Subject: Linear modules for our hire machines

Hello,

We build carton-handling machines and hire them out to packing halls. Each needs a motor-driven linear module: a carriage that carries a tool back and forth along a horizontal line. Hirers run them two shifts a day, overload them and rarely look after them. We expect to take 800 modules a year.

The stroke is 1000 mm and the greatest load is 88 kg, centred on the tool plate. It must reach 0.9 m/s within 0.3 s and return to a position within 0.05 mm either way. Our cabinets hold 220 V drives for 400 W servo motors. If control fails and a loaded carriage hits the end at full speed, only cheap wear parts may need replacing.

The module stands on a machined pad 135 mm wide. The pad has two rows of M5 threads, 104 mm apart: six at 200 mm pitch, then one 217 mm further on. Above the pad it may overhang on one side. Overall it must stay within 1550 mm long, 200 mm wide and 250 mm high, and under 20 kg.

Our tool plates take eight M6 screws in two rows 120 mm apart, at 35 and 61 mm either side of the middle, with a 6 mm dowel in the middle of each row. Our cable chain is 26 mm wide, bends on a 65 mm radius and is held at each end by two M4 screws 10 mm apart.

The halls are dry, with some cardboard dust, and our guards keep hands out. Our fitters must be able to swap and grease a module with hand tools, and unplug its cables at the module.

This is a middle-priced product: it has to earn its keep, but it needn't be the cheapest. A precision machine shop will make it. They can carry a modest tooling bill, but not large moulds or dies, and they assemble by hand with ordinary gauges.

Regards,
Purchasing

# The design

**What 88 kg at 0.9 m/s asks for**

Reaching 0.9 m/s in 0.3 s takes 3 m/s². The load is 88 kg, the carriage with its drive about 4.2 kg, and the motor's rotor counts as another 4.6 kg at the carriage. That makes 96.8 kg, so the push is 96.8 × 3 = 290 N plus friction. The load weighs 863 N, or 216 N on each of four guide blocks, which is light work for size 15, rated in kilonewtons.

The worst case is a collision with the end. At the module's top speed of 1.005 m/s the moving mass holds ½ × 96.8 × 1.005² = 49 J.

**A rack instead of a belt**

A toothed belt is cheaper and lets the motor stand still. But a metre of 25 mm steel-cord belt, taking its stiffness as 400 kN, stretches up to 0.7 mm under 290 N. It then has to settle before the tool can work to 0.05 mm. It also needs its tension checked, which hirers won't do.

I take a fixed rack with the motor riding on the carriage. Its stiffness is the same all along the stroke. The price is about 2 kg more to move, and motor cables that flex.

The rack is a bought bar of module 1, 15 × 15 mm, hardened and ground. Its teeth are straight, so the carriage can be lowered straight into mesh.

**5:1 is the ratio that fits**

The pinion has 32 teeth and moves the carriage 100.5 mm a turn. The motor gives 1.27 N m rated at 3000 rpm, and 3.8 N m peak.

- At 10:1 the speed is only 0.5 m/s.
- At 3:1 the rated thrust is 207 N, and the load is 56 times the rotor's inertia, where 30 is allowed.
- At 5:1 the speed is 1.005 m/s and the load is 20 times the rotor.

With 87% efficiency, rated thrust is 1.27 × 5 × 0.87 / 0.016 = 345 N, and peak is 1030 N. The brief's acceleration therefore stays within the continuous rating if friction is under 55 N.

**Motor upright, through the carriage**

Laid across the module, motor, reducer and output shaft would take 86.5 + 87 + 35 = 208.5 mm, more than the 200 mm allowed. Upright they reach 220 mm above the pad. The drive stands at one end of the carriage, clear of the tool plate's screws.

The pinion hangs below the reducer, with the middle of its teeth 32 mm under the mounting face. At peak thrust the tooth force is 1030 / cos 20° = 1100 N, which I estimate puts 3 kN on the lower output bearing. I therefore specify a reducer with tapered roller bearings, rated for 1500 N radial and 25 N m. The peak torque is 16.5 N m.

**One bed for rails and rack**

Milled from solid, the base would start as 135 × 45 × 1320 mm of aluminium, 21.7 kg, to leave about 7.5 kg. At 800 a year an extrusion die is the better buy. The base is 6063-T6, sawn to length, then milled on the underside and the seats for rails and rack.

The rails stand 77 mm apart, each against a shoulder 2.7 mm high that passes 1.8 mm under the blocks. The channel between them is 62 mm wide and holds the rack and the 34 mm pinion. Eight M4 screws hold the rack. A 4 mm dowel places it lengthwise and could take the whole peak thrust at 1030 / 12.6 = 82 MPa.

**Setting the backlash**

Extruded and milled parts won't place the pinion to a few hundredths, so it has to adjust. The reducer stands on a milled seat under the carriage, held by four screws in slots that allow 0.5 mm either way. Two set screws push the seat toward the rack and a draw screw pulls it back. The target is 0.05 mm of backlash.

The carriage is a second extrusion, in 6061-T6. Two ledges carry the tool plate, and a low spine underneath bears on the blocks of the rack's side to set it square.

The pinion is case-hardened 16MnCr5. It slides onto the shaft by hand, so no fitting force passes through the reducer's bearings. A screw and washer clamp it, and a key carries the peak: 2.36 kN over 20 × 2.2 mm is 54 MPa.

Cardboard dust would pack the rack's teeth, and hirers won't brush it out. So a nylon brush hangs from the seat on each side of the pinion, on one M3 screw, with bristles that reach the roots of the teeth.

**Ends that survive a collision**

Each end has a milled aluminium block with two polyurethane bumpers, 14 mm beyond the stroke. They must also stop a carriage whose failed drive keeps pushing at peak thrust. Bumpers 16 mm long, which I estimate at 770 N/mm for a pair, would then need (1030 + √(1030² + 2 × 770 × 49,000)) / 770 = 12.7 mm, and the carriage would meet the screw heads at 11.8 mm.

These are 21 mm long, so a pair gives 770 × 16 / 21 = 587 N/mm and has 16.8 mm to the screw heads. With the motor off, 49 J presses them √(2 × 49,000 / 587) = 12.9 mm. With the drive still pushing it is (1030 + √(1030² + 2 × 587 × 49,000)) / 587 = 14.8 mm, with 8.7 kN.

That force acts 30.5 mm above the block's seat. The two M6 screws stand near the front, 14 mm ahead of the heel, so each is pulled with 8.7 × 30.5 / 14 / 2 = 9.5 kN, or 470 MPa. Shear of 8.7 / 2 kN brings it to √(470² + 3 × 216²) = 600 MPa, under the 1080 MPa yield of class 12.9. Screws in the middle of the foot would see 13.6 kN.

Moulded ABS caps close the ends. They are small parts with simple two-part moulds, as are the bumpers.

**Cables, plugs and sensors**

Motor and encoder cables are 6.5 mm thick, so the chain's 65 mm radius is ten diameters. An arm on the carriage and a bracket on the base carry the chain's two ends, 130 mm apart in height. Both are laser cut and bent from 4 mm steel, which needs no tooling.

The bracket also holds two M12 sockets with different coding, so they can't be swapped. Three slotted sensors on the wall give home and the two limits, each with its own M8 plug. A sheet flag on the carriage trips them.

**Putting it together and keeping it going**

1. Screw down the rack, then the rails against their shoulders, and run on the blocks.
2. On the bench, fit seat, reducer, pinion and brushes to the carriage. Lower it onto the blocks and screw it down.
3. Set the backlash at the rack's tightest place and lock the seat from above, past the round reducer.
4. Add the square motor adapter, then the motor.
5. Fit stops, caps, sensors and cables.

Two blocks are greased from the carriage's near end, the other two through elbows in the open channel, 80 mm in, which takes a long, thin nozzle. The mounting screws are reached from above by moving the carriage aside.

**Check against the brief**

- Stroke 1000 mm: met, with 14 mm to spare at each end.
- 88 kg, 0.9 m/s in 0.3 s: met by calculation, at 1.005 m/s and with 290 N plus friction against a peak of 1030 N.
- 220 V, 400 W: met.
- Return within 0.05 mm: to be tested. Mesh backlash of 0.05 mm and 3 arcmin in the reducer (0.014 mm) make 0.032 mm either way at the mesh's tightest place. Slack elsewhere, tooth errors and wind-up must be summed to fit the other 0.018 mm.
- Size: met, at 1376 mm long, 176.5 mm wide over the cable arm and 220 mm high.
- Mass under 20 kg: met. I budgeted 15 kg, but the pieces add up to about 17 kg.
- Pad, tool plate and chain: holes met, at 104, 120 and 10 mm. The motor starts 73 mm from the plate's middle, so the plate's length has to be asked.
- Collision: to be tested, both with the motor off and with a failed drive that keeps pushing at peak thrust. By calculation the bumpers take the second, harder case with 2 mm to spare. But they may stiffen beyond my estimate, and two places are highly loaded: the feet of the stop blocks, and the 6.25 mm web between the reducer's hole and the carriage's end. Before release both need a stress sum at the peak of a measured bumper curve. The bumpers are renewed afterwards.
- Hand tools and plugs: met, with 14 M5 screws, four grease nipples and five plugs.
- Dust: to be tested. The blocks have wipers and the rack is swept by the two brushes, but the channel is open, and needs a cover if they fail. The brushes' drag comes out of the 55 N left for friction, and must be measured. Worn ones are changed from below, with the carriage lifted off its blocks.
- Two shifts and overloads: not shown. The life of guides, reducer, teeth and cables has to be worked out from the buyer's cycle and the load's true weight and height.
- Price and tooling: not costed. Two extrusion dies, two moulds and the bought parts need quotes.

Three weak spots remain. The adapter covers the seat screws, so resetting the backlash means lifting off the motor. A limit sensor trips only 13 mm before the bumpers, too late to stop a full load from top speed; the drive's own travel limits must do that, and the buyer has yet to confirm them. And the motor has no brake, so the module is for horizontal use only.

design.py (build123d, millimetres) builds the pieces and their assembly, and ends with product, the parts list, where each made piece names the folder of its shop programs. Its other words: bodies: what moves as one, the first standing still; joins: how the copies of a body hold; joints: a tree, each at 0 in the pose drawn; stops: copies that meet at the end of a range; couples: gears, screws, belts and cables; cables: drawn only; order: each copy with the way it comes from, and how far; show: about six seconds of the product at work; stands: false if it is held, hung or bolted down; mounted: what a wall, door or bench holds; part_of: the larger machine; carries: the load of its use; yearly: how many are made in a year; spec: the ratings, loads, sizes and flows of such a product; drives: what moves each axis; tools: tool points with their payload; unit: two parts of one bought reducer or screw. Part 1 of 3:

FILE: design.py
"""Rack-and-pinion linear module: 135 mm frame, 400 W servo, 5:1 planetary reducer, 1000 mm stroke."""
import math

from build123d import *


# Metric coarse threads (ISO 261), medium clearance holes (ISO 273), socket cap heads (ISO 4762)
PITCH = {2: 0.4, 2.5: 0.45, 3: 0.5, 4: 0.7, 5: 0.8, 6: 1.0}
CLEAR = {2: 2.4, 3: 3.4, 4: 4.5, 5: 5.5, 6: 6.6}
HEAD_D = {2: 3.8, 3: 5.5, 4: 7, 5: 8.5, 6: 10}
KEY_AF = {2: 1.5, 3: 2.5, 4: 3, 5: 4, 6: 5}
CBORE = {4: 8, 5: 9.5}
CSK_D = {5: 11.2}  # ISO 10642
LEAD_IN, REAM_RUN_OUT = 0.5, 0.6
SHEET = BEND_R = 1.5

# Base: the origin of the module is the middle of its underside
BASE_L, BASE_W, BASE_H = 1320, 135, 45
FLOOR_Z, CHANNEL_W, CHANNEL_R = 5, 62, 10
SEAT_Z, LEDGE_Z = 22.5, 21
SHOULDER_W, SHOULDER_H = 3, 2.7  # the datum shoulder of a size 15 rail
WALL_Y, LIP_Y, LIP_Z = 59, 58, 41
TOP_CHAMFER, FOOT_CHAMFER = 3, 3.5
TRIM_Z, TRIM_DEPTH = 13, 0.6
TSLOT_Z, TSLOT_MOUTH, TSLOT_W, TSLOT_LIP, TSLOT_DEPTH = 31, 3.4, 5.8, 1.8, 5
CHAMBER_Y, CHAMBER_Z, CHAMBER_W, CHAMBER_H = 40.5, 6.5, 14, 8
MOUNT_Y, MOUNT_PITCH, MOUNT_FIRST, MOUNT_LAST, MOUNT_SINK = 52, 200, -615, 602, 5.5
MOUNT_X = [MOUNT_FIRST + i * MOUNT_PITCH for i in range(6)] + [MOUNT_LAST]

# Profile rails and ball blocks, size 15, low build: 15 x 12.5 rail, 24 high, 4 x M4 on a 26 square
RAIL_L, RAIL_W, RAIL_H, RAIL_Y, RAIL_X0 = 1200, 15, 12.5, 38.5, -628
RAIL_PITCH, RAIL_END, RAIL_HOLES, RAIL_CBORE, RAIL_SINK = 60, 25, 20, 7.5, 5.3
RAIL_SCREW_X = [RAIL_X0 + RAIL_END + i * RAIL_PITCH for i in range(RAIL_HOLES)]
SHOULDER_Y, SHOULDER_Z = RAIL_Y + RAIL_W / 2, SEAT_Z + SHOULDER_H
BLOCK_W, BLOCK_H, BLOCK_GAP, BLOCK_BODY_L, BLOCK_HOLES, BLOCK_THREAD, BLOCK_PITCH = 34, 24, 4.5, 40, 26, 6, 80
RETURN_L, RETURN_H, WIPER_T, RETAINER_T = 6.5, 22.5, 1.2, 0.8
BALL_D, BALLS, BALL_Y, BALL_TURN_R, BALL_ROWS_Z = 2.4, 36, 7.1, 2.8, (7.7, 12.3)
END_SCREW_Y, END_SCREW_Z, END_SCREW_L, END_THREAD, NIPPLE_Z, NIPPLE_THREAD = 12.5, 17.5, 12, 4.2, 18.5, 6
SIDE_PORT_Y, SIDE_PORT_Z, SIDE_PORT_THREAD, ELBOW_H = BLOCK_W / 2 - 0.2, 12.5, 2.5, 6
BLOCK_L = BLOCK_BODY_L + 2 * (RETURN_L + WIPER_T + RETAINER_T)

# Rack and pinion, straight teeth, 20 degrees. The rack is a hardened and ground catalogue bar, 15 x 15, 14 to its pitch line.
# The pinion is a little wider; its bore is ground true to its teeth, whose flanks stay as hobbed and hardened
MODULE, PRESSURE_ANGLE, BACKLASH = 1, 20, 0.05
TOOTH_PITCH = math.pi * MODULE
RACK_TEETH, RACK_W, RACK_H, RACK_X0, RACK_BACK_Y, RACK_Z = 350, 15, 15, -473, -25, 7
RACK_L = RACK_TEETH * TOOTH_PITCH
RACK_HOLES, RACK_PITCH, RACK_END, RACK_HOLE_Y, RACK_SINK = 8, 150, 25, 7, 5  # the screws end inside the base, clear of its mounting face
RACK_HOLE_X = [RACK_END + i * RACK_PITCH for i in range(RACK_HOLES)]
RACK_DOWEL_X = (RACK_HOLE_X[0] + RACK_HOLE_X[-1]) / 2
DOWEL_D, DOWEL_L, DOWEL_SEAT_D = 4, 10, 3.98  # ISO 2338 m6
DOWEL_SLOT_W, DOWEL_SLOT_L, DOWEL_SLOT_DEPTH = 4.05, 5.5, 5.5
RACK_SEAT_W, RACK_SHOULDER_Z = 11, 10
GUTTER_X0, GUTTER_X1, GUTTER_W, GUTTER_Z = -490, 636, 6, 4.5
GUTTER_Y = RACK_BACK_Y + RACK_SEAT_W + GUTTER_W / 2
PINION_TEETH, PINION_W, PINION_L, PINION_HUB_D, HUB_R, PINION_Z = 32, 17, 35.5, 26, 0.8, 6
# Its 14 H7 bore slides onto the reducer's 14 h7 shaft by hand, so that no fitting force passes the reducer's bearings.
# The end screw clamps it against the shaft's shoulder with 7 kN, which holds 8 N m by friction; the key bears the peak of 16.5 N m with 55 MPa.
# The key is fitted to the hub's keyway without play and, like the end screw, set with medium threadlocker
PINION_R = MODULE * PINION_TEETH / 2
WASHER_D, WASHER_T, RECESS_D, RECESS_DEPTH = 20, 4, 21, 5
KEY_W, KEY_L, KEY_DEPTH, KEYWAY_DEPTH, KEY_Z, KEY_GRIP, KEYWAY_R = 5, 25, 3, 2.3, 26.5, 0.02, 0.5  # DIN 6885 A 5 x 5

# Carriage: its origin is the middle of the load face's pattern, on the block pads
CARRIAGE_L, CARRIAGE_W, CARRIAGE_H, LOAD_FROM_END = 210, 132, 28.5, 70
LEDGE_W, LEDGE_CHAMFER, DECK_H, CROWN_H, CROWN_W, SPINE_H = 11, 1, 9.5, 12, 62, 4.5
SPINE_W, SPINE_PLAY = 2 * RAIL_Y - BLOCK_W, 0.3
LOAD_Y, LOAD_X, LOAD_THREAD, LOAD_DOWEL_D, LOAD_DOWEL_DEPTH = 60, (-61, -35, 35, 61), 12, 6, 10
BLOCK_CBORE_Z = 5
EDGE_BREAK = 0.4  # it runs out in inside corners
DRIVE_X, REDUCER_HOLE_D = 103, 61.5
DRIVE_Y = RACK_BACK_Y + RACK_W - MODULE + PINION_R
SIDE_HOLE_Z, FLAG_HOLES = 15.5, 50
PAD_Z = SEAT_Z + BLOCK_H
MESH_GAP = 161  # the gap of the rack in which the pinion stands
AXIS_X = RACK_X0 + MESH_GAP * TOOTH_PITCH
CARRIAGE_X = AXIS_X - DRIVE_X
BLOCK_SCREWS = [(bx * BLOCK_PITCH / 2 + hx * BLOCK_HOLES / 2, by * RAIL_Y + hy * BLOCK_HOLES / 2)
                for by in (-1, 1) for hy in (-1, 1) for bx in (-1, 1) for hx in (-1, 1)]

# Reducer seat: to set the backlash, two set screws push it toward the rack and a draw screw between them pulls it back
SEAT_W, SEAT_T, SEAT_R, SEAT_HOLES, SEAT_SLIDE, SEAT_CBORE_Z = 64, 10, 4, 52, 1, 7.5
RIB_Y, RIB_T, RIB_L, RIB_H = 39, 8, 40, 7
POCKET_L, POCKET_W, POCKET_H, POCKET_R = 48, 12, 7.5, 3.5
JACK_X, JACK_Z, JACK_L = 12, 4, 12
SEAT_SINK = 5.5
SEAT_SCREWS = [(sx * SEAT_HOLES / 2, sy * SEAT_HOLES / 2) for sx, sy in ((-1, -1), (1, -1), (1, 1), (-1, 1))]

# Rack brushes: they hang from the seat on each side of the pinion, each on one M3.
# Their bristles are drawn as the teeth press them back; free, they reach the roots
BRUSH_X, BRUSH_Y, BRUSH_W, BRUSH_FOOT_T, BRUSH_STEM_T = 26, 13, 8, 4, 5
BRISTLE_L, BRISTLE_GAP, TUFT_D, TUFT_PITCH = 7, 0.1, 2.4, (2.6, 3)
BRUSH_SCREWS = [(side * BRUSH_X, BRUSH_Y) for side in (-1, 1)]

# Planetary reducer, frame 60: 40 pilot, 4 x M5 on a 52 circle, 14 x 30 shaft that ends 35 from the face; heights from its output face.
# Its output runs in two tapered roller bearings, back to back: the peak tooth force of 1100 N puts 3 kN on the lower, of 18.6 kN static rating
REDUCER_D, REDUCER_L, ADAPTER_H, FLANGE_R = 60, 87, 22.5, 4
OUT_PILOT_D, OUT_PILOT_H, OUT_PCD, OUT_THREAD = 40, 3, 52, 10
SHAFT_D, SHAFT_L, SHAFT_END_Z, SHAFT_PLAY, SHAFT_THREAD = 14, 30, -35, 0.02, 14
SUN_TEETH, PLANET_TEETH, RING_TEETH, STAGE_MODULE, STAGE_BACKLASH = 12, 18, 48, 1, 0.06
STAGE_Z, STAGE_W, RING_D, CARRIER_D, CHEEK_T, END_PLAY = 39, 12, 55, 42, 4, 0.3
PLANET_PIN_D, NEEDLE_D, NEEDLES, PLANET_ANGLES = 6, 1.5, 12, (0, 120, 240)
OUT_BEARING, OUT_BEARINGS_Z, OUT_SEAL, OUT_SEAL_Z = (17, 40, 13.25), (4, 20), (17, 30, 5), -2.5  # 30203
CONE_W, CUP_W, ROLLERS, ROLLER_D, ROLLER_L, ROLLER_LEAN, ROLLER_TAPER = 12, 11, 14, 5, 8, 11, 2
IN_BEARING, IN_BEARING_Z, IN_SEAL, IN_SEAL_Z, LIP_GRIP = (20, 32, 7), 57, (20, 30, 4), 65, 0.6  # 6804
CIRCLIP_D, CIRCLIP_T, CIRCLIP_GROOVE = 21, 1, 16.2  # DIN 471 17 x 1
COVER_Z, HUB_Z, COLLAR_D, COLLAR_Z, COLLAR_W, SLIT_W, ROOM_D = 56.5, 53, 36, 71, 11, 1.5, 38
ADAPTER_PCD, ADAPTER_SEAT_Z = 48, 73
CLAMP_X, CLAMP_SEAT, PLUG_D = 11.5, 5, 9
PINION_BORE = SHAFT_D
RATIO = 1 + RING_TEETH / SUN_TEETH
ORBIT_R = STAGE_MODULE * (SUN_TEETH + PLANET_TEETH) / 2
CLAMP_Z = COLLAR_Z + COLLAR_W / 2
ADAPTER_Z = REDUCER_L - ADAPTER_H

# Servo motor, 60 flange: 50 pilot, 70 bolt circle, 14 x 30 shaft; heights from its flange face.
# A high-inertia type: the greatest load is 20 times its rotor's 0.47 kg cm2, of 30 allowed
MOTOR_W, MOTOR_FLANGE_T, MOTOR_FRAME_L, MOTOR_COVER_L, MOTOR_BOSS_D, MOTOR_BOSS_H = 60, 6.5, 69.5, 15, 44, 2
MOTOR_PILOT_D, MOTOR_PILOT_H, MOTOR_PCD, MOTOR_SHAFT_L, MOTOR_THREAD = 50, 3, 70, 30, 12
MOTOR_BEVEL, COVER_BEVEL, MOTOR_FLUTE_D, MOTOR_DIMPLE_Z = 11, 12.5, 10, 12
COVER_SCREW, COVER_POCKET_W, COVER_POCKET_H = (-26.5, -14), 7, 10
STATOR_D, STATOR_BORE, STATOR_Z, STATOR_L, SLOTS, END_TURN = 54, 38, 20, 32, 12, 6
ROTOR_D, MAGNET_T, POLES, SHIELD_Z = 32, 2.5, 10, 59
FRONT_BEARING, FRONT_BEARING_Z, MOTOR_SEAL, MOTOR_SEAL_Z = (15, 35, 11), 2, (15, 26, 4), -2.5  # 6202
REAR_BEARING, REAR_BEARING_Z = (10, 26, 8), 59.5  # 6000
DISC_D, DISC_Z, ENCODER_D, ENCODER_Z, ENCODER_POST_R = 30, 71, 42, 78, 18.5
MOTOR_SOCKETS = {"power": (-3, 50, 12, 18, 9.5), "encoder": (10, 70, 10, 14, 9.5)}  # y, z, width, height, plug depth
SOCKET_PAD = 3
MOTOR_Z = PAD_Z + REDUCER_L

# Stop blocks and bumpers. The screws stand at the front of the feet and the heels run back to the base's end, against tipping
STOP_X, STOP_T, STOP_W, STOP_TOP_Z, STOP_FOOT_Z, STOP_R = 640, 16, 60, 63, 33.5, 3.5
STOP_FOOT_L, STOP_SCREW_X = 19.5, 5.5
STOP_TONGUE_W, STOP_TONGUE_Z, STOP_BORE_D, STOP_BORE_Z, STOP_NOTCH_W, STOP_NOTCH_H = 54, 13, 32, 33, 22, 2
STOP_FOOT_Y = SHOULDER_Y - 0.1
BUMPER_D, BUMPER_L, BUMPER_Y, BUMPER_Z, BUMPER_BORE, BUMPER_FLOOR, BUMPER_NOSE_R = 13, 21, 15, 53, 6.2, 2.5, 1
BUMPER_THREAD = 8.5
BUMPER_X = STOP_X - BUMPER_L

# The stroke lies midway between the bumpers, 14 short of each; each limit trips 1 beyond it
STROKE, LIMIT_MARGIN = 1000, 1
CARRIAGE_X0, CARRIAGE_X1 = -LOAD_FROM_END, CARRIAGE_L - LOAD_FROM_END
STROKE_X = [(end * STROKE - CARRIAGE_X0 - CARRIAGE_X1) / 2 for end in (-1, 1)]

# End caps: x runs outward from the end of the base
CAP_H, CAP_TOP_W, CAP_DEPTH, CAP_CROWN, CAP_WALL, CAP_EDGE_R, CAP_CORNER_R, DRAFT = 61, 104, 28, 9, 2.4, 5, 6, 1
CAP_SIDE_H = 44
CAP_RECESS_W, CAP_RECESS_H, CAP_RIM = 94, 3, 7
CAP_SCREWS, CAP_SEAT, CAP_CBORE = ((63, 38.5), (61.5, 6)), 8, 6.4
CAP_NOTCH_L, CAP_NOTCH_H = 9, 4.5
SHUT_OFF = 3  # the lean of recess and notches, where the mould's halves shut on each other
CAP_BOSS_Y, CAP_BOSS_Z, CAP_BOSS_X, CAP_BOSS_D, CAP_PILOT_D = 40, 45, 13, 5.8, 2.3
CAP_RIBS_Y, CAP_RIB_T, CAP_RIB_X = (-24, 0, 24), 1.3, 19
BRACKET_Z0, BRACKET_Z1, BRACKET_HOLE_X, BRACKET_HOLES_Z = 37, 63, 4.5, (51.5, 58.5)
BRACKET_TONGUE_H, BRACKET_FLANGE = 14, 16
BRACKET_L = BASE_L / 2 + CAP_BOSS_X - STOP_X

#, T type: holes 19 apart, 5 slot; near limit, home, far limit. Their screws reach into the channel, 1.5 under the blocks
SENSOR_X, SENSOR_Z, SENSOR_HOLES = (-554, 463, 489), 24, 19
SENSOR_W, SENSOR_DEPTH, SENSOR_UP, SENSOR_DOWN, SENSOR_EAR_T, SENSOR_SLOT, SENSOR_SLOT_H, SENSOR_SLOT_Y = 6.4, 13.4, 15.5, 6.5, 3.4, 5, 9, 7
SENSOR_PLUG_H, LEAD_WAYS, LEAD_L, LEAD_D = 8, (-1, -1, 1), 35, 2.6
M8_D, M8_THREAD, M8_BODY_D, M8_BODY_L, M8_Y, M8_Z = 8, 8, 9, 28, 8, 9  # IEC 61076-2-104
CLIP_W, CLIP_T, CLIP_FOOT_T, CLIP_SCREW_Z = 10, 1.5, 2.5, 18
CLIP_X = [x + way * (LEAD_L + M8_BODY_L / 2) for x, way in zip(SENSOR_X, LEAD_WAYS)]
FLAG_L, FLAG_UP, FLAG_JOG, FLAG_ANGLE, FLAG_SHOULDER, FLAG_DOWN = 60, 5, 7, 45, 21, 29
BLADE_X0, BLADE_X1 = SENSOR_X[0] - STROKE_X[0] + LIMIT_MARGIN, SENSOR_X[2] - STROKE_X[1] - LIMIT_MARGIN
FLAG_OFFSET = (BASE_W - CARRIAGE_W) / 2 + SENSOR_SLOT_Y - SHEET / 2
FLAG_JOG_END = FLAG_JOG + FLAG_OFFSET / math.tan(math.radians(FLAG_ANGLE))

# Cable arm on the carriage and socket bracket on the base: they take the two ends of the machine's cable chain, each on 2 x M4.
# The chain is 26 wide and 19 high, 16 wide inside, and bends on ten cable diameters
CABLE_D, CABLE_Y, CABLE_SQUEEZE, CHAIN_HOLES = 6.5, 92, 0.5, 10
LOOP_R, LOOP_SPARE = 10 * CABLE_D, 20
SADDLE_HOLES, SADDLE_W, SADDLE_H = 21, 7, 8
ANCHOR_L, ANCHOR_Y, ANCHOR_CHAIN_X, ANCHOR_SADDLE_X = 28, 109, 7, 22
PANEL_X, PANEL_T, PANEL_W, PANEL_LEG, PANEL_R = 220, 4, 25, 116, 3
PANEL_FOOT_Z, PANEL_LEG_Z, PANEL_TOP_Z, RELIEF_W = 1, 27.5, 60, 5
PANEL_HOLES_X, PANEL_HOLE_Z, PANEL_THREAD, EARTH_X = (-22, -76), 17, 9.5, -60
PANEL_SOCKETS = {"power": 20, "encoder": 48}  # heights
SOCKET_Y, TAB_W, TAB_Z = CABLE_Y - BASE_W / 2, ANCHOR_Y - BASE_W / 2, PANEL_FOOT_Z + PANEL_T
ARM_X0, ARM_FOOT_L, ARM_FOOT_Z, ARM_HOLES_X, ARM_HOLE_Z, ARM_SHELF_X = 112, 32, 10, (120, 134), 20, 147
ARM_HEEL_Z, ARM_KNEE_Z, ARM_NECK_Z = 28, 42, 70
ARM_H, ARM_W = TAB_Z + 2 * LOOP_R - PAD_Z, ANCHOR_Y - CARRIAGE_W / 2
M12_D, M12_HOLE, M12_FLAT, M12_FRONT, M12_BACK, M12_NUT_AF, M12_NUT_T = 12, 12.2, 5.4, 16, 25, 15, 2.5  # IEC 61076-2
LOCK_WASHER_T, LUG_T, LUG_L, LUG_D = 0.5, 0.8, 12, 4

ON_Z = (Align.CENTER, Align.CENTER, Align.MIN)
UNDER_Z = (Align.CENTER, Align.CENTER, Align.MAX)


# ---------------------------------------------------------------- sketches and cutters

def outline(corners):
    """A face through corners (u, v) or (u, v, radius)."""
    with BuildSketch() as face:
        Polygon(*[c[:2] for c in corners], align=None)
        for u, v, *radius in corners:
            if radius:
                fillet(face.vertices().sort_by_distance((u, v, 0))[0], radius[0])
    return face.sketch


def both_sides(half):
    """The corners of a symmetric outline, from those of its right half, bottom to top."""
    return half + [(-u, *rest) for u, *rest in reversed(half)]


def turned(corners):
    """A half section (radius, z), ready to revolve about z."""
    return Plane.XZ * outline(corners)


def facing(point, normal):
    return Location(Plane(origin=point, z_dir=normal))


def core_d(d):
    return round(d - PITCH[d], 2)


def core_depth(d, depth):
    return depth + 3 * PITCH[d]


def tap_hole(d, depth, lead_in=0.0):
    """A blind thread under z = 0, with the run-out of its core drill."""
    with BuildPart() as hole:
        add(bore(d, depth, lead_in))
        Cylinder(core_d(d) / 2, core_depth(d, depth), align=UNDER_Z)
    return hole.part


def bore(d, depth, lead_in=0.0):
    """A plain hole under z = 0, with a chamfer at its mouth."""
    with BuildPart() as hole:
        Cylinder(d / 2, depth, align=UNDER_Z)
        if lead_in:
            Cone(d / 2, d / 2 + lead_in, lead_in, align=UNDER_Z)
    return hole.part


def dowel_hole(d, depth, lead_in):
    """A blind reamed hole under z = 0, with the run-out of its drill."""
    with BuildPart() as hole:
        add(bore(d, depth, lead_in))
        Cylinder(d / 2 - 0.1, depth + REAM_RUN_OUT, align=UNDER_Z)
    return hole.part


def gear_outline(module, teeth, thinning, addendum=1.0, dedendum=1.25):
    """Involute teeth, the first centred on +x."""
    angle = math.radians(PRESSURE_ANGLE)
    pitch_r = module * teeth / 2
    base_r, tip_r, root_r = pitch_r * math.cos(angle), pitch_r + addendum * module, pitch_r - dedendum * module
    foot_r = max(base_r, root_r)

    def flank(r, tooth, side):
        roll = math.acos(min(base_r / r, 1))
        half = (math.pi * module / 2 - thinning) / (2 * pitch_r) + math.tan(angle) - angle - math.tan(roll) + roll
        a = 2 * math.pi * tooth / teeth + side * half
        return r * math.cos(a), r * math.sin(a)

    with BuildSketch() as face:
        with BuildLine():
            for k in range(teeth):
                for side in (-1, 1):
                    ThreePointArc(*[flank(r, k, side) for r in (foot_r, pitch_r, tip_r)])
                    if foot_r > root_r:
                        Line(flank(root_r, k, side), flank(foot_r, k, side))
                RadiusArc(flank(tip_r, k, -1), flank(tip_r, k, 1), -tip_r)
                RadiusArc(flank(root_r, k, 1), flank(root_r, k + 1, -1), -root_r)
        make_face()
    return face.sketch


# ---------------------------------------------------------------- base and rack

def base_corners(stock=0.0):
    """The base across its length; with stock, as it leaves the extrusion die."""
    side = BASE_W / 2
    lip, back = side - TSLOT_LIP, side - TSLOT_DEPTH
    seat = [(SHOULDER_Y + SHOULDER_W, LEDGE_Z, 0.5), (SHOULDER_Y + SHOULDER_W, SHOULDER_Z + stock), (SHOULDER_Y - stock, SHOULDER_Z + stock),
            (SHOULDER_Y - stock, SEAT_Z + stock), (CHANNEL_W / 2, SEAT_Z + stock)]
    rack_ledge = [(RACK_BACK_Y + RACK_SEAT_W, FLOOR_Z), (RACK_BACK_Y + RACK_SEAT_W, RACK_Z + stock), (RACK_BACK_Y + stock, RACK_Z + stock),
                  (RACK_BACK_Y + stock, RACK_SHOULDER_Z), (-CHANNEL_W / 2, RACK_SHOULDER_Z, 3)]
    half = [(side - FOOT_CHAMFER - stock, -stock), (side, FOOT_CHAMFER),
            (side, TRIM_Z - TRIM_DEPTH), (side - TRIM_DEPTH, TRIM_Z), (side, TRIM_Z + TRIM_DEPTH),
            (side, TSLOT_Z - TSLOT_MOUTH / 2), (lip, TSLOT_Z - TSLOT_MOUTH / 2), (lip, TSLOT_Z - TSLOT_W / 2),
            (back, TSLOT_Z - TSLOT_W / 2, 0.5), (back, TSLOT_Z + TSLOT_W / 2, 0.5),
            (lip, TSLOT_Z + TSLOT_W / 2), (lip, TSLOT_Z + TSLOT_MOUTH / 2), (side, TSLOT_Z + TSLOT_MOUTH / 2),
            (side, BASE_H - TOP_CHAMFER, 2), (side - TOP_CHAMFER, BASE_H, 2), (LIP_Y, BASE_H, 0.5), (LIP_Y, LIP_Z),
            (WALL_Y, LIP_Z - (WALL_Y - LIP_Y)), (WALL_Y, LEDGE_Z, 0.5), *seat]
    return half + [(CHANNEL_W / 2, FLOOR_Z, CHANNEL_R)] + rack_ledge + both_sides(half)[len(half):]


def base_chambers():
    return [[(side * CHAMBER_Y + u, CHAMBER_Z + v, 2) for u, v in both_sides([(CHAMBER_W / 2, -CHAMBER_H / 2), (CHAMBER_W / 2, CHAMBER_H / 2)])] for side in (-1, 1)]


def gutter():
    """It runs under the rack's teeth, and catches their grease."""
    with BuildSketch() as groove:
        with Locations(((GUTTER_X0 + GUTTER_X1) / 2, GUTTER_Y)):
            SlotOverall(GUTTER_X1 - GUTTER_X0, GUTTER_W)
    return groove.sketch


RAIL_SCREWS = [(x, side * RAIL_Y) for side in (-1, 1) for x in RAIL_SCREW_X]
STOP_SCREWS = [(end * (STOP_X + STOP_SCREW_X), side * RAIL_Y) for end in (-1, 1) for side in (-1, 1)]
RACK_SCREWS = [(RACK_X0 + x, RACK_BACK_Y + RACK_HOLE_Y) for x in RACK_HOLE_X]
RACK_DOWEL = (RACK_X0 + RACK_DOWEL_X, RACK_BACK_Y + RACK_HOLE_Y)
MOUNT_HOLES = [(x, side * MOUNT_Y) for side in (-1, 1) for x in MOUNT_X]
SENSOR_SCREW_X = [x + side * SENSOR_HOLES / 2 for x in SENSOR_X for side in (-1, 1)]
CAP_PORTS = [(side * y, z) for y, z in CAP_SCREWS for side in (-1, 1)]
CHAMBER_ROOF = SEAT_Z - CHAMBER_Z - CHAMBER_H / 2
M3_THREAD = 7


def make_base():
    with BuildPart() as base:
        with BuildSketch(Plane.YZ):
            add(outline(base_corners()))
            add([outline(chamber) for chamber in base_chambers()], mode=Mode.SUBTRACT)
        extrude(amount=BASE_L / 2, both=True)
        extrude(Plane.XY.offset(GUTTER_Z) * gutter(), FLOOR_Z - GUTTER_Z, mode=Mode.SUBTRACT)
        # The threads for rails and stop blocks run out into the chambers
        with Locations([(x, y, SEAT_Z) for x, y in RAIL_SCREWS]):
            add(bore(4, CHAMBER_ROOF + 1), mode=Mode.SUBTRACT)
        with Locations([(x, y, SEAT_Z) for x, y in STOP_SCREWS]):
            add(bore(6, CHAMBER_ROOF + 1), mode=Mode.SUBTRACT)
        with Locations([(x, y, RACK_Z) for x, y in RACK_SCREWS]):
            add(bore(4, RACK_Z), mode=Mode.SUBTRACT)
        # The dowel is pressed onto a step, so that the rack shuts it in; a punch reaches it from below
        with Locations((*RACK_DOWEL, RACK_Z)):
            add([bore(DOWEL_SEAT_D, DOWEL_L / 2, 0.3), bore(DOWEL_D - 0.2, RACK_Z)], mode=Mode.SUBTRACT)
        with Locations([(x, y, SHOULDER_Z) for x, y in MOUNT_HOLES]):
            add([bore(CLEAR[5], SHOULDER_Z), bore(CBORE[5], SHOULDER_Z - LEDGE_Z + MOUNT_SINK)], mode=Mode.SUBTRACT)
        with Locations([facing((x, BASE_W / 2, SENSOR_Z), (0, 1, 0)) for x in SENSOR_SCREW_X]):
            add(bore(3, BASE_W / 2 - WALL_Y), mode=Mode.SUBTRACT)
        with Locations([facing((PANEL_X + x, BASE_W / 2, PANEL_HOLE_Z), (0, 1, 0)) for x in (*PANEL_HOLES_X, EARTH_X)]):
            add(tap_hole(4, PANEL_THREAD), mode=Mode.SUBTRACT)
        with Locations([facing((x, BASE_W / 2, CLIP_SCREW_Z), (0, 1, 0)) for x in CLIP_X]):
            add(tap_hole(3, M3_THREAD), mode=Mode.SUBTRACT)
        with Locations([facing((end * BASE_L / 2, y, z), (end, 0, 0)) for end in (-1, 1) for y, z in CAP_PORTS]):
            add(tap_hole(3, M3_THREAD), mode=Mode.SUBTRACT)
    return base.part


def dowel_slot():
    with BuildSketch() as slot:
        with Locations((RACK_DOWEL_X, RACK_HOLE_Y)):
            SlotOverall(DOWEL_SLOT_L, DOWEL_SLOT_W, rotation=90)
    return slot.sketch


def make_rack():
    """Its origin is the near end of its back edge, on its underside; both ends lie in the middle of a gap."""
    slope, line = math.tan(math.radians(PRESSURE_ANGLE)), RACK_W - MODULE
    root, gap = line - 1.25 * MODULE, TOOTH_PITCH / 4 + BACKLASH / 4
    tooth = [(gap - 1.25 * MODULE * slope, root), (gap + MODULE * slope, RACK_W)]
    tooth += [(TOOTH_PITCH - x, y) for x, y in reversed(tooth)]
    teeth = [(k * TOOTH_PITCH + x, y) for k in range(RACK_TEETH) for x, y in tooth]
    with BuildPart() as rack:
        extrude(outline([(0, root), (0, 0), (RACK_L, 0), (RACK_L, root), *reversed(teeth)]), RACK_H)
        with Locations([(x, RACK_HOLE_Y, RACK_H) for x in RACK_HOLE_X]):
            CounterBoreHole(CLEAR[4] / 2, CBORE[4] / 2, RACK_SINK, RACK_H)
        # The dowel stands in a cross slot: it places the rack lengthwise, the base's shoulder sideways
        extrude(dowel_slot(), DOWEL_SLOT_DEPTH, mode=Mode.SUBTRACT)
    return rack.part


# ---------------------------------------------------------------- guides

def rail_section(gap=0.0):
    """The rail's outline without its raceways, grown by gap."""
    side, waist = RAIL_W / 2, RAIL_W / 2 - 2
    half = [(side - 0.5, 0), (side, 0.5), (side, 3.5), (waist, 5.5), (waist, 7), (side, 9), (side, RAIL_H - 1.2), (side - 1.2, RAIL_H)]
    with BuildSketch() as section:
        add(outline(both_sides(half)))
        if gap:
            offset(amount=gap, kind=Kind.INTERSECTION)
    return section.sketch


def ball_rows(y):
    return [(side * y, z) for side in (-1, 1) for z in BALL_ROWS_Z]


def make_rail():
    with BuildPart() as rail:
        with BuildSketch(Plane.YZ):
            add(rail_section())
            with Locations(ball_rows(BALL_Y)):
                Circle(BALL_D / 2 + 0.04, mode=Mode.SUBTRACT)
        extrude(amount=RAIL_L)
        with Locations([(x - RAIL_X0, 0, RAIL_H) for x in RAIL_SCREW_X]):
            CounterBoreHole(CLEAR[4] / 2, RAIL_CBORE / 2, RAIL_SINK, RAIL_H)
    return rail.part


def block_section(top, gap, inset=0.0):
    """A saddle over the rail."""
    side = BLOCK_W / 2 - inset
    with BuildSketch() as section:
        add(outline(both_sides([(side, BLOCK_GAP, 1), (side, top, 1)])))
        add(rail_section(gap), mode=Mode.SUBTRACT)
    return section.sketch


def end_screw_holes(x, depth):
    with BuildPart() as holes:
        with Locations([facing((x, side * END_SCREW_Y, END_SCREW_Z), (1, 0, 0)) for side in (-1, 1)]):
            add(bore(2.5, depth))
    return holes.part


def grease_port(x, depth):
    return facing((x, 0, NIPPLE_Z), (1, 0, 0)) * bore(3, depth)


def make_block_body():
    with BuildPart() as body:
        with BuildSketch(Plane.YZ):
            add(block_section(BLOCK_H, 0.5))
            with Locations(ball_rows(BALL_Y) + ball_rows(BALL_Y + 2 * BALL_TURN_R)):
                Circle(BALL_D / 2 + 0.01, mode=Mode.SUBTRACT)
            with Locations((0, BLOCK_H)):
                Rectangle(BLOCK_HOLES / 2, 0.6, mode=Mode.SUBTRACT)
        extrude(amount=BLOCK_BODY_L / 2, both=True)
        with Locations((0, 0, BLOCK_H)), GridLocations(BLOCK_HOLES, BLOCK_HOLES, 2, 2):
            add(bore(4, BLOCK_THREAD), mode=Mode.SUBTRACT)
        with PolarLocations(0, 2):
            add(end_screw_holes(BLOCK_BODY_L / 2, END_THREAD), mode=Mode.SUBTRACT)
    return body.part


def make_ball_chain():
    """One circuit of balls in its spacer strap."""
    with BuildPart() as chain:
        with BuildSketch():
            SlotCenterToCenter(BLOCK_BODY_L, 2 * BALL_TURN_R + 0.8)
            SlotCenterToCenter(BLOCK_BODY_L, 2 * BALL_TURN_R - 0.8, mode=Mode.SUBTRACT)
        extrude(amount=0.3, both=True)
        with BuildSketch(mode=Mode.PRIVATE) as circuit:
            SlotCenterToCenter(BLOCK_BODY_L, 2 * BALL_TURN_R)
        path = circuit.wire()
        with Locations([path.position_at((k + 0.5) / BALLS) for k in range(BALLS)]):
            Sphere(BALL_D / 2, rotation=(0, 0, 90))
    return chain.part


def make_return_cap():
    with BuildPart() as cap:
        extrude(Plane.YZ * block_section(RETURN_H, 0.5, 0.2), RETURN_L)
        with Locations([(0, y, z) for y, z in ball_rows(BALL_Y + BALL_TURN_R)]):
            Torus(BALL_TURN_R, BALL_D / 2 + 0.1, rotation=(0, 0, 180), mode=Mode.SUBTRACT)
        add([end_screw_holes(RETURN_L, RETURN_L), grease_port(RETURN_L, RETURN_L - 1)], mode=Mode.SUBTRACT)
        with Locations([facing((RETURN_L / 2, side * SIDE_PORT_Y, SIDE_PORT_Z), (0, side, 0)) for side in (-1, 1)]):
            add(bore(3, SIDE_PORT_THREAD), mode=Mode.SUBTRACT)
    return cap.part


def make_wiper():
    with BuildPart() as wiper:
        extrude(Plane.YZ * block_section(RETURN_H, 0.05, 0.2), WIPER_T)
        add([end_screw_holes(WIPER_T, WIPER_T), grease_port(WIPER_T, WIPER_T)], mode=Mode.SUBTRACT)
    return wiper.part


def make_retaining_plate():
    with BuildPart() as plate:
        extrude(Plane.YZ * block_section(RETURN_H, 0.3, 0.2), RETAINER_T)
        add([end_screw_holes(RETAINER_T, RETAINER_T), grease_port(RETAINER_T, RETAINER_T)], mode=Mode.SUBTRACT)
    return plate.part


def make_block_end_screw():
    with BuildPart() as screw:
        revolve(turned([(0, -END_SCREW_L), (1.25, -END_SCREW_L), (1.25, 0), (2.3, 0), (2.3, 1.4, 1.1), (0, 1.4)]), Axis.Z)
        with BuildSketch(Plane.XY.offset(1.4)):
            RegularPolygon(0.75, 6, major_radius=False)
        extrude(amount=-1, mode=Mode.SUBTRACT)
    return screw.part


def make_grease_nipple():
    with BuildPart() as nipple:
        revolve(turned([(0.5, -NIPPLE_THREAD), (1.5, -NIPPLE_THREAD), (1.5, 3), (2.2, 4, 0.8), (1.6, 6), (0.5, 6)]), Axis.Z)
        with BuildSketch():
            RegularPolygon(2.5, 6, major_radius=False)
            Circle(0.5, mode=Mode.SUBTRACT)
        extrude(amount=2)
    return nipple.part


def make_elbow_nipple():
    """For a side port; its head points along -x, to the open channel under the carriage."""
    with BuildPart() as elbow:
        Cylinder(1.5, SIDE_PORT_THREAD - 0.5, align=UNDER_Z)
        Box(5, 5, ELBOW_H + 2.5, align=ON_Z)
        head = revolve(turned([(0, 0), (1.5, 0), (1.5, 3.5), (2.2, 4.5, 0.8), (1.6, 6.5), (0, 6.5)]), Axis.Z, mode=Mode.PRIVATE)
        add(facing((0, 0, ELBOW_H), (-1, 0, 0)) * head)
        with Locations((0, 0, ELBOW_H + 0.5)):
            add(bore(1, ELBOW_H + SIDE_PORT_THREAD), mode=Mode.SUBTRACT)
        with Locations(facing((-6.5, 0, ELBOW_H), (-1, 0, 0))):
            add(bore(1, 6.3), mode=Mode.SUBTRACT)
    return elbow.part


# ---------------------------------------------------------------- carriage, seat and pinion

def carriage_corners(stock=0.0):
    """The carriage across its length; with stock, as it leaves the extrusion die."""
    side, inner = CARRIAGE_W / 2, CARRIAGE_W / 2 - LEDGE_W
    corners = both_sides([(SPINE_W / 2 + stock, -SPINE_H, 1.5 + stock), (SPINE_W / 2 + stock, -stock), (side, -stock),
                          (side, CARRIAGE_H + stock), (inner, CARRIAGE_H + stock), (inner, DECK_H, 0.5),
                          (CROWN_W / 2, DECK_H, 0.5), (CROWN_W / 2, CROWN_H, 0.5)])
    # The spine bears on the blocks of the rack's side, and stands clear of the others
    return [(y - SPINE_PLAY, *rest) for y, *rest in corners[:2]] + corners[2:]


def rib_pocket():
    with BuildSketch() as pocket:
        with Locations((DRIVE_X, DRIVE_Y + RIB_Y + RIB_T / 2)):
            RectangleRounded(POCKET_L, POCKET_W, POCKET_R)
    return pocket.sketch


SPINE_END_X = DRIVE_X - SEAT_W / 2
LOAD_HOLES = [(x, side * LOAD_Y) for side in (-1, 1) for x in LOAD_X]
SEAT_SLOTS = [(DRIVE_X + x, DRIVE_Y + y) for x, y in SEAT_SCREWS]
SIDE_HOLES = [(x, side) for side in (-1, 1) for x in (-FLAG_HOLES / 2, FLAG_HOLES / 2)]
JACK_WALL = CARRIAGE_W / 2 - (DRIVE_Y + RIB_Y + RIB_T / 2 + POCKET_W / 2)


def make_carriage():
    with BuildPart() as carriage:
        extrude(Plane.YZ.offset(CARRIAGE_X0) * outline(carriage_corners()), CARRIAGE_L)
        # The spine ends where the reducer seat slides
        with Locations((SPINE_END_X, 0, 0)):
            Box(CARRIAGE_L, CARRIAGE_W, SPINE_H, align=(Align.MIN, Align.CENTER, Align.MAX), mode=Mode.SUBTRACT)
        # The edges that a hand meets are broken: along the ledges and the sides, round both ends, at the spine's end and the pocket's mouth
        along = carriage.edges().filter_by(Axis.X).filter_by(lambda edge: abs(edge.center().Y) > RAIL_Y).group_by(Axis.Z)
        near_end, spine_end, far_end = carriage.faces().filter_by(Axis.X).sort_by(Axis.X)
        chamfer(along[0] + along[-1] + near_end.edges() + far_end.edges() + spine_end.edges().sort_by(Axis.Z)[:-1], EDGE_BREAK)
        with BuildSketch(Plane.XZ), Locations((CARRIAGE_X0, CARRIAGE_H), (CARRIAGE_X1, CARRIAGE_H)):
            RegularPolygon(LEDGE_CHAMFER, 4)
        extrude(amount=CARRIAGE_W / 2, both=True, mode=Mode.SUBTRACT)
        extrude(rib_pocket(), POCKET_H, mode=Mode.SUBTRACT)
        chamfer(carriage.edges(Select.LAST).group_by(Axis.Z)[0], EDGE_BREAK)
        with Locations((DRIVE_X, DRIVE_Y, CROWN_H)):
            add(bore(REDUCER_HOLE_D, CROWN_H, LEAD_IN), mode=Mode.SUBTRACT)
        for width, floor in ((CLEAR[4], 0), (CBORE[4], SEAT_CBORE_Z)):
            with BuildSketch(Plane.XY.offset(floor)), Locations(SEAT_SLOTS):
                SlotCenterToCenter(SEAT_SLIDE, width, rotation=90)
            extrude(amount=CROWN_H, mode=Mode.SUBTRACT)
        with Locations([(x, y, CARRIAGE_H) for x, y in BLOCK_SCREWS]):
            CounterBoreHole(CLEAR[4] / 2, CBORE[4] / 2, CARRIAGE_H - BLOCK_CBORE_Z, CARRIAGE_H)
        # Load face: 8 x M6 and two 6 H7 dowel holes
        with Locations([(x, y, CARRIAGE_H) for x, y in LOAD_HOLES]):
            add(tap_hole(6, LOAD_THREAD, EDGE_BREAK), mode=Mode.SUBTRACT)
        with Locations([(0, side * LOAD_Y, CARRIAGE_H) for side in (-1, 1)]):
            add(dowel_hole(LOAD_DOWEL_D, LOAD_DOWEL_DEPTH, LEAD_IN), mode=Mode.SUBTRACT)
        with Locations([facing((x, side * CARRIAGE_W / 2, SIDE_HOLE_Z), (0, side, 0)) for x, side in SIDE_HOLES]):
            add(tap_hole(3, M3_THREAD + 0.5, EDGE_BREAK), mode=Mode.SUBTRACT)
        with Locations([facing((x, CARRIAGE_W / 2, ARM_HOLE_Z), (0, 1, 0)) for x in ARM_HOLES_X]):
            add(bore(4, LEDGE_W, EDGE_BREAK), mode=Mode.SUBTRACT)
        with Locations([facing((DRIVE_X + side * JACK_X, CARRIAGE_W / 2, JACK_Z), (0, 1, 0)) for side in (-1, 1)]):
            add(bore(4, JACK_WALL, EDGE_BREAK), mode=Mode.SUBTRACT)
        with Locations(facing((DRIVE_X, CARRIAGE_W / 2, JACK_Z), (0, 1, 0))):
            add(bore(CLEAR[3], JACK_WALL, EDGE_BREAK), mode=Mode.SUBTRACT)
    return carriage.part


def seat_outline():
    return outline(both_sides([(SEAT_W / 2, -SEAT_W / 2, SEAT_R), (SEAT_W / 2, RIB_Y + RIB_T, SEAT_R)]))


def rib_outline():
    return outline(both_sides([(RIB_L / 2, RIB_Y, 2), (RIB_L / 2, RIB_Y + RIB_T, 2)]))


REDUCER_SCREWS = [(OUT_PCD / 2, 0), (0, OUT_PCD / 2), (-OUT_PCD / 2, 0), (0, -OUT_PCD / 2)]


def make_reducer_seat():
    """Its origin is the reducer's axis, on the face that carries the reducer."""
    with BuildPart() as seat:
        extrude(seat_outline(), -SEAT_T)
        extrude(rib_outline(), RIB_H)
        with Locations(facing((0, RIB_Y + RIB_T, JACK_Z), (0, 1, 0))):
            add(bore(3, RIB_T), mode=Mode.SUBTRACT)
        add(bore(OUT_PILOT_D, SEAT_T, LEAD_IN), mode=Mode.SUBTRACT)
        with Locations(SEAT_SCREWS):
            add(bore(4, SEAT_T), mode=Mode.SUBTRACT)
        with Locations([facing((x, y, -SEAT_T), (0, 0, -1)) for x, y in REDUCER_SCREWS]):
            CounterBoreHole(CLEAR[5] / 2, CBORE[5] / 2, SEAT_SINK, SEAT_T)
        with Locations([facing((x, y, -SEAT_T), (0, 0, -1)) for x, y in BRUSH_SCREWS]):
            add(tap_hole(3, M3_THREAD), mode=Mode.SUBTRACT)
    return seat.part


def make_rack_brush():
    """Its origin is its screw's axis, on the face that lies against the seat."""
    tip = RACK_BACK_Y + RACK_W - DRIVE_Y - BRUSH_Y + BRISTLE_GAP
    front, back, low = tip + BRISTLE_L, tip + BRISTLE_L + BRUSH_STEM_T, RACK_Z - PAD_Z + SEAT_T
    with BuildPart() as brush:
        section = outline([(front, low), (back, low), (back, -BRUSH_FOOT_T, 2), (BRUSH_W / 2, -BRUSH_FOOT_T), (BRUSH_W / 2, 0), (front, 0)])
        extrude(Plane.YZ * section, BRUSH_W / 2, both=True)
        with BuildSketch(Plane.XZ.offset(-front)):
            with Locations((0, low + RACK_H / 2)), GridLocations(*TUFT_PITCH, 3, 5):
                Circle(TUFT_D / 2)
        extrude(amount=BRISTLE_L)
        add(bore(CLEAR[3], BRUSH_FOOT_T), mode=Mode.SUBTRACT)
    return brush.part


def keyway():
    top = SHAFT_D / 2 + KEYWAY_DEPTH
    return outline([(0, -KEY_W / 2), (top, -KEY_W / 2, KEYWAY_R), (top, KEY_W / 2, KEYWAY_R), (0, KEY_W / 2)])


def make_pinion():
    tip, hub, hole, recess, c = PINION_R + MODULE, PINION_HUB_D / 2, PINION_BORE / 2, RECESS_D / 2, LEAD_IN
    with BuildPart() as pinion:
        revolve(turned([(recess + c, 0), (tip - c, 0), (tip, c), (tip, PINION_W - c), (tip - c, PINION_W), (hub, PINION_W, HUB_R),
                        (hub, PINION_L - c), (hub - c, PINION_L), (hole + c, PINION_L), (hole, PINION_L - c),
                        (hole, RECESS_DEPTH), (recess, RECESS_DEPTH, 0.4), (recess, c)]), Axis.Z)
        with BuildSketch():
            Circle(tip + MODULE)
            add(gear_outline(MODULE, PINION_TEETH, BACKLASH / 2, addendum=1.1), mode=Mode.SUBTRACT)
        extrude(amount=PINION_W, mode=Mode.SUBTRACT)
        extrude(keyway(), PINION_L, mode=Mode.SUBTRACT)
    return pinion.part


def make_end_washer():
    rim, hole, c = WASHER_D / 2, CLEAR[5] / 2, LEAD_IN
    with BuildPart() as washer:
        revolve(turned([(CSK_D[5] / 2, 0), (rim - c, 0), (rim, c), (rim, WASHER_T - c), (rim - c, WASHER_T),
                        (hole, WASHER_T), (hole, CSK_D[5] / 2 - hole)]), Axis.Z)
    return washer.part


def make_key():
    with BuildPart() as key:
        with BuildSketch(Plane.YZ):
            SlotOverall(KEY_L, KEY_W, rotation=90)
        extrude(amount=KEY_W)
        chamfer(key.faces().sort_by(Axis.X)[-1].edges(), 0.25)
    return key.part


# ---------------------------------------------------------------- bearings and seals of reducer and motor

def race(size):
    """A ball bearing's pitch radius, ball radius and the radii of its two shoulders."""
    inside, outside, _ = size
    pitch_r, ball_r = (inside + outside) / 4, (outside - inside) * 0.14
    return pitch_r, ball_r, pitch_r - 0.6 * ball_r, pitch_r + 0.6 * ball_r


def make_inner_ring(size):
    pitch_r, ball_r, shoulder, _ = race(size)
    with BuildPart() as ring:
        Cylinder(shoulder, size[2], align=ON_Z)
        Hole(size[0] / 2)
        with Locations((0, 0, size[2] / 2)):
            Torus(pitch_r, ball_r + 0.04, mode=Mode.SUBTRACT)
    return ring.part


def make_outer_ring(size):
    """With its balls and its two shields."""
    pitch_r, ball_r, inner, shoulder = race(size)
    lip, rim, width, shield = inner + 0.04, size[1] / 2, size[2], 0.5
    with BuildPart() as ring:
        revolve(turned([(lip, 0), (rim, 0, 0.3), (rim, width, 0.3), (lip, width), (lip, width - shield),
                        (shoulder, width - shield), (shoulder, shield), (lip, shield)]), Axis.Z)
        with Locations((0, 0, width / 2)), PolarLocations(pitch_r, int(2 * pitch_r / ball_r), start_angle=10):
            Sphere(ball_r)
    return ring.part


def raceway(side, z, gap):
    """A point on the line along which the tapered rollers run: side -1 on the cone, 1 on the cup."""
    lean = math.radians(ROLLER_LEAN + side * ROLLER_TAPER)
    return race(OUT_BEARING)[0] + side * (ROLLER_D / 2 + gap) / math.cos(lean) - (z - OUT_BEARING[2] / 2) * math.tan(lean), z


def make_bearing_cone():
    """Its rib and back face lie at z = 0."""
    hole, rib, rib_z = OUT_BEARING[0] / 2, race(OUT_BEARING)[0], (OUT_BEARING[2] - ROLLER_L) / 2 - 0.6
    with BuildPart() as cone:
        revolve(turned([(hole, 0), (rib, 0), (rib, rib_z), raceway(-1, rib_z, 0.04), raceway(-1, CONE_W, 0.04), (hole, CONE_W)]), Axis.Z)
    return cone.part


def make_bearing_cup():
    """With its rollers."""
    rim, top, step = OUT_BEARING[1] / 2, OUT_BEARING[2], ROLLER_L / 2 * math.tan(math.radians(ROLLER_TAPER))
    with BuildPart() as cup:
        revolve(turned([raceway(1, top - CUP_W, -0.2), (rim, top - CUP_W), (rim, top, 0.5), raceway(1, top, -0.2)]), Axis.Z)
        with Locations((0, 0, top / 2)), PolarLocations(race(OUT_BEARING)[0], ROLLERS, start_angle=10):
            Cone(ROLLER_D / 2 + step, ROLLER_D / 2 - step, ROLLER_L, rotation=(0, -ROLLER_LEAN, 0))
    return cup.part


def make_lip_seal(size):
    """Its lip is drawn as it stands free, smaller than the shaft."""
    lip, rim, width = size[0] / 2 - LIP_GRIP, size[1] / 2, size[2]
    with BuildPart() as seal:
        revolve(turned([(lip, 0), (rim, 0), (rim, width), (rim - 1.2, width), (rim - 1.2, 1.2), (lip + 1.5, 1.2),
                        (lip + 1.5, width - 1), (lip, width - 1)]), Axis.Z)
    return seal.part


# ---------------------------------------------------------------- planetary reducer

def make_reducer_housing():
    seat, step = OUT_BEARING[1] / 2, CARRIER_D / 2 + 2
    lower, upper = OUT_BEARINGS_Z[0] + OUT_BEARING[2], OUT_BEARINGS_Z[1]
    floor = upper + OUT_BEARING[2]
    with BuildPart() as housing:
        revolve(turned([(seat, 0), (REDUCER_D / 2 - LEAD_IN, 0), (REDUCER_D / 2, LEAD_IN), (REDUCER_D / 2, ADAPTER_Z), (RING_D / 2, ADAPTER_Z),
                        (RING_D / 2, STAGE_Z - 1), (step, STAGE_Z - 1), (step, floor), (seat, floor), (seat, upper),
                        (seat - 2.5, upper), (seat - 2.5, lower), (seat, lower)]), Axis.Z)
        with Locations([facing((x, y, 0), (0, 0, -1)) for x, y in REDUCER_SCREWS]):
            add(bore(5, OUT_THREAD), mode=Mode.SUBTRACT)
    return housing.part

def make_pilot_ring():
    """It closes the bearings' bore, and carries the output seal."""
    seal, pilot, seat = OUT_SEAL[1] / 2, (OUT_PILOT_D - SHAFT_PLAY) / 2, OUT_BEARING[1] / 2
    with BuildPart() as ring:
        revolve(turned([(seal, -OUT_PILOT_H), (pilot - LEAD_IN, -OUT_PILOT_H), (pilot, LEAD_IN - OUT_PILOT_H), (pilot, 0), (seat, 0),
                        (seat, OUT_BEARINGS_Z[0]), (seal + 1, OUT_BEARINGS_Z[0]), (seal, OUT_BEARINGS_Z[0] - 1)]), Axis.Z)
    return ring.part


def make_ring_gear():
    with BuildPart() as ring:
        with BuildSketch(Plane.XY.offset(STAGE_Z - 1)):
            Circle(RING_D / 2)
            add(gear_outline(STAGE_MODULE, RING_TEETH, -STAGE_BACKLASH, 1.25, 0.75), rotation=180 / RING_TEETH, mode=Mode.SUBTRACT)
        extrude(amount=COVER_Z - STAGE_Z + 1)
    return ring.part


ADAPTER_SCREWS = [(ADAPTER_PCD / 2, 0), (0, ADAPTER_PCD / 2), (-ADAPTER_PCD / 2, 0), (0, -ADAPTER_PCD / 2)]


def make_input_cover():
    """It carries the input bearing and its seal; its spigot centres the motor adapter."""
    seat, seal, spigot = IN_BEARING[1] / 2, IN_SEAL[1] / 2, (ROOM_D - SHAFT_PLAY) / 2
    bearing_top, top = IN_BEARING_Z + IN_BEARING[2], IN_SEAL_Z + IN_SEAL[2]
    with BuildPart() as cover:
        revolve(turned([(seat, COVER_Z), (RING_D / 2, COVER_Z), (RING_D / 2, ADAPTER_Z), (spigot, ADAPTER_Z), (spigot, top - LEAD_IN),
                        (spigot - LEAD_IN, top), (seal, top), (seal, bearing_top), (seat, bearing_top)]), Axis.Z)
        with Locations([(x, y, ADAPTER_Z) for x, y in ADAPTER_SCREWS]):
            add(bore(4, ADAPTER_Z - COVER_Z), mode=Mode.SUBTRACT)
    return cover.part


def make_planet_carrier():
    """Output shaft, two cheeks, three posts and three planet pins."""
    shaft, journal = (SHAFT_D - SHAFT_PLAY) / 2, OUT_BEARING[0] / 2
    shoulder_z, bearing_top = SHAFT_END_Z + SHAFT_L, OUT_BEARINGS_Z[1] + OUT_BEARING[2]
    low, high = STAGE_Z - END_PLAY, STAGE_Z + STAGE_W + END_PLAY
    with BuildPart() as carrier:
        revolve(turned([(0, SHAFT_END_Z), (shaft - LEAD_IN, SHAFT_END_Z), (shaft, SHAFT_END_Z + LEAD_IN), (shaft, shoulder_z),
                        (journal, shoulder_z), (journal, bearing_top), (journal + 2, bearing_top), (journal + 2, low - CHEEK_T),
                        (CARRIER_D / 2, low - CHEEK_T), (CARRIER_D / 2, low), (0, low)]), Axis.Z)
        with BuildSketch(Plane.XY.offset(low)):
            with PolarLocations(ORBIT_R, len(PLANET_ANGLES)):
                Circle(PLANET_PIN_D / 2)
            with PolarLocations(ORBIT_R + 1, len(PLANET_ANGLES), start_angle=60):
                Circle(4)
        extrude(amount=high - low)
        with BuildSketch(Plane.XY.offset(high)):
            Circle(CARRIER_D / 2)
            Circle(IN_BEARING[0] / 2 + 1, mode=Mode.SUBTRACT)
        extrude(amount=CHEEK_T)
        with BuildSketch(Plane.YZ.offset(SHAFT_D / 2 - KEY_DEPTH)), Locations((0, KEY_Z - PAD_Z)):
            SlotOverall(KEY_L + 0.2, KEY_W - KEY_GRIP, rotation=90)
        extrude(amount=KEY_W, mode=Mode.SUBTRACT)
        with BuildSketch(Plane.XY.offset(OUT_BEARINGS_Z[0])):
            Circle(CIRCLIP_D / 2)
            Circle(CIRCLIP_GROOVE / 2, mode=Mode.SUBTRACT)
        extrude(amount=-CIRCLIP_T, mode=Mode.SUBTRACT)
        with Locations(facing((0, 0, SHAFT_END_Z), (0, 0, -1))):
            add(bore(5, SHAFT_THREAD), mode=Mode.SUBTRACT)
    return carrier.part


def make_retaining_ring():
    """It holds the output bearings against the carrier's shoulder; its thickness is picked for their preload."""
    with BuildPart() as ring:
        with BuildSketch():
            with Locations((-0.4, 0)):
                Circle(CIRCLIP_D / 2 - 0.4)
            with Locations([(CIRCLIP_D / 2 - 0.5, side * 2.4) for side in (-1, 1)]):
                Circle(1.8)
                Circle(0.8, mode=Mode.SUBTRACT)
            Circle(CIRCLIP_GROOVE / 2, mode=Mode.SUBTRACT)
            Rectangle(CIRCLIP_D, 1.5, align=(Align.MIN, Align.CENTER), mode=Mode.SUBTRACT)
        extrude(amount=-CIRCLIP_T)
    return ring.part


def make_planet():
    with BuildPart() as planet:
        with BuildSketch():
            add(gear_outline(STAGE_MODULE, PLANET_TEETH, STAGE_BACKLASH, 0.9), rotation=180 / PLANET_TEETH)
            Circle(PLANET_PIN_D / 2 + NEEDLE_D, mode=Mode.SUBTRACT)
        extrude(amount=STAGE_W)
    return planet.part


def make_needle_cage():
    inside, outside = PLANET_PIN_D / 2 + 0.03, PLANET_PIN_D / 2 + NEEDLE_D
    with BuildPart() as cage:
        with BuildSketch(Plane.XY, Plane.XY.offset(STAGE_W - 1)):
            Circle(outside)
            Circle(inside, mode=Mode.SUBTRACT)
        extrude(amount=1)
        with PolarLocations((inside + outside) / 2, NEEDLES):
            Cylinder((outside - inside) / 2 - 0.01, STAGE_W, align=ON_Z)
    return cage.part


def make_sun_gear():
    """With the slit clamp hub that grips the motor's shaft."""
    hub, collar, top = IN_BEARING[0] / 2, COLLAR_D / 2, COLLAR_Z + COLLAR_W
    with BuildPart() as sun:
        extrude(Plane.XY.offset(STAGE_Z) * gear_outline(STAGE_MODULE, SUN_TEETH, STAGE_BACKLASH), HUB_Z - STAGE_Z)
        revolve(turned([(0, HUB_Z), (hub, HUB_Z), (hub, COLLAR_Z), (collar, COLLAR_Z), (collar, top), (0, top)]), Axis.Z)
        with Locations((0, 0, top)):
            add(bore(SHAFT_D, top - (REDUCER_L - MOTOR_SHAFT_L) + 1, LEAD_IN), mode=Mode.SUBTRACT)
            Box(collar, SLIT_W, COLLAR_W + 2, align=(Align.MIN, Align.CENTER, Align.MAX), mode=Mode.SUBTRACT)
        with Locations((0, 0, COLLAR_Z)):
            Box(collar, COLLAR_D, SLIT_W, align=(Align.MIN, Align.CENTER, Align.MAX), mode=Mode.SUBTRACT)
        with Locations(facing((CLAMP_X, collar, CLAMP_Z), (0, 1, 0))):
            add(bore(4, COLLAR_D), mode=Mode.SUBTRACT)
            CounterBoreHole(CLEAR[4] / 2, HEAD_D[4] / 2 + 0.2, collar - CLAMP_SEAT, collar)
    return sun.part


def make_motor_adapter():
    """It goes on after the mesh is set, since its corners cover the seat screws."""
    room, pilot, pilot_z = ROOM_D / 2, MOTOR_PILOT_D / 2, REDUCER_L - MOTOR_PILOT_H - 1
    with BuildPart() as adapter:
        with BuildSketch(Plane.XY.offset(ADAPTER_Z)):
            RectangleRounded(MOTOR_W, MOTOR_W, FLANGE_R)
        extrude(amount=ADAPTER_H)
        revolve(turned([(0, ADAPTER_Z), (room + LEAD_IN, ADAPTER_Z), (room, ADAPTER_Z + LEAD_IN), (room, pilot_z), (pilot, pilot_z),
                        (pilot, REDUCER_L - LEAD_IN), (pilot + LEAD_IN, REDUCER_L), (0, REDUCER_L)]), Axis.Z, mode=Mode.SUBTRACT)
        with Locations([(x, y, REDUCER_L) for x, y in ADAPTER_SCREWS]):
            CounterBoreHole(CLEAR[4] / 2, CBORE[4] / 2, REDUCER_L - ADAPTER_SEAT_Z, ADAPTER_H)
        with Locations((0, 0, REDUCER_L)), PolarLocations(MOTOR_PCD / 2, 4, start_angle=45):
            add(bore(4, MOTOR_THREAD), mode=Mode.SUBTRACT)
        with Locations(facing((CLAMP_X, MOTOR_W / 2, CLAMP_Z), (0, 1, 0))):
            add(bore(PLUG_D, MOTOR_W / 2, 0.3), mode=Mode.SUBTRACT)
    return adapter.part


def make_access_plug():
    r = PLUG_D / 2
    with BuildPart() as plug:
        barbs = [corner for z in (-6, -4) for corner in ((r - 0.2, z), (r + 0.25, z + 1.5), (r - 0.2, z + 1.5))]
        revolve(turned([(r - 1.5, -6), *barbs, (r - 0.2, 0), (r + 1.5, 0), (r + 1.5, 1, 0.6), (0, 1), (0, 0), (r - 1.5, 0)]), Axis.Z)
    return plug.part


# ---------------------------------------------------------------- servo motor

def motor_section(bevel):
    """A square with bevelled corners, fluted for the flange screws."""
    side, flat = MOTOR_W / 2, MOTOR_W / 2 - bevel
    with BuildSketch() as section:
        add(outline(both_sides([(flat, -side, 2), (side, -flat, 2), (side, flat, 2), (flat, side, 2)])))
        with PolarLocations(MOTOR_PCD / 2, 4, start_angle=45):
            Circle(MOTOR_FLUTE_D / 2, mode=Mode.SUBTRACT)
    return section.sketch


def cover_screw_places(z):
    return [Rot(0, 0, 90 * k) * Pos(*COVER_SCREW, z) for k in range(4)]


def plug_screw_places(kind):
    y, z, _, height, _ = MOTOR_SOCKETS[kind]
    return [(y + side * 2.5, z + side * (height / 2 - 2.5)) for side in (-1, 1)]
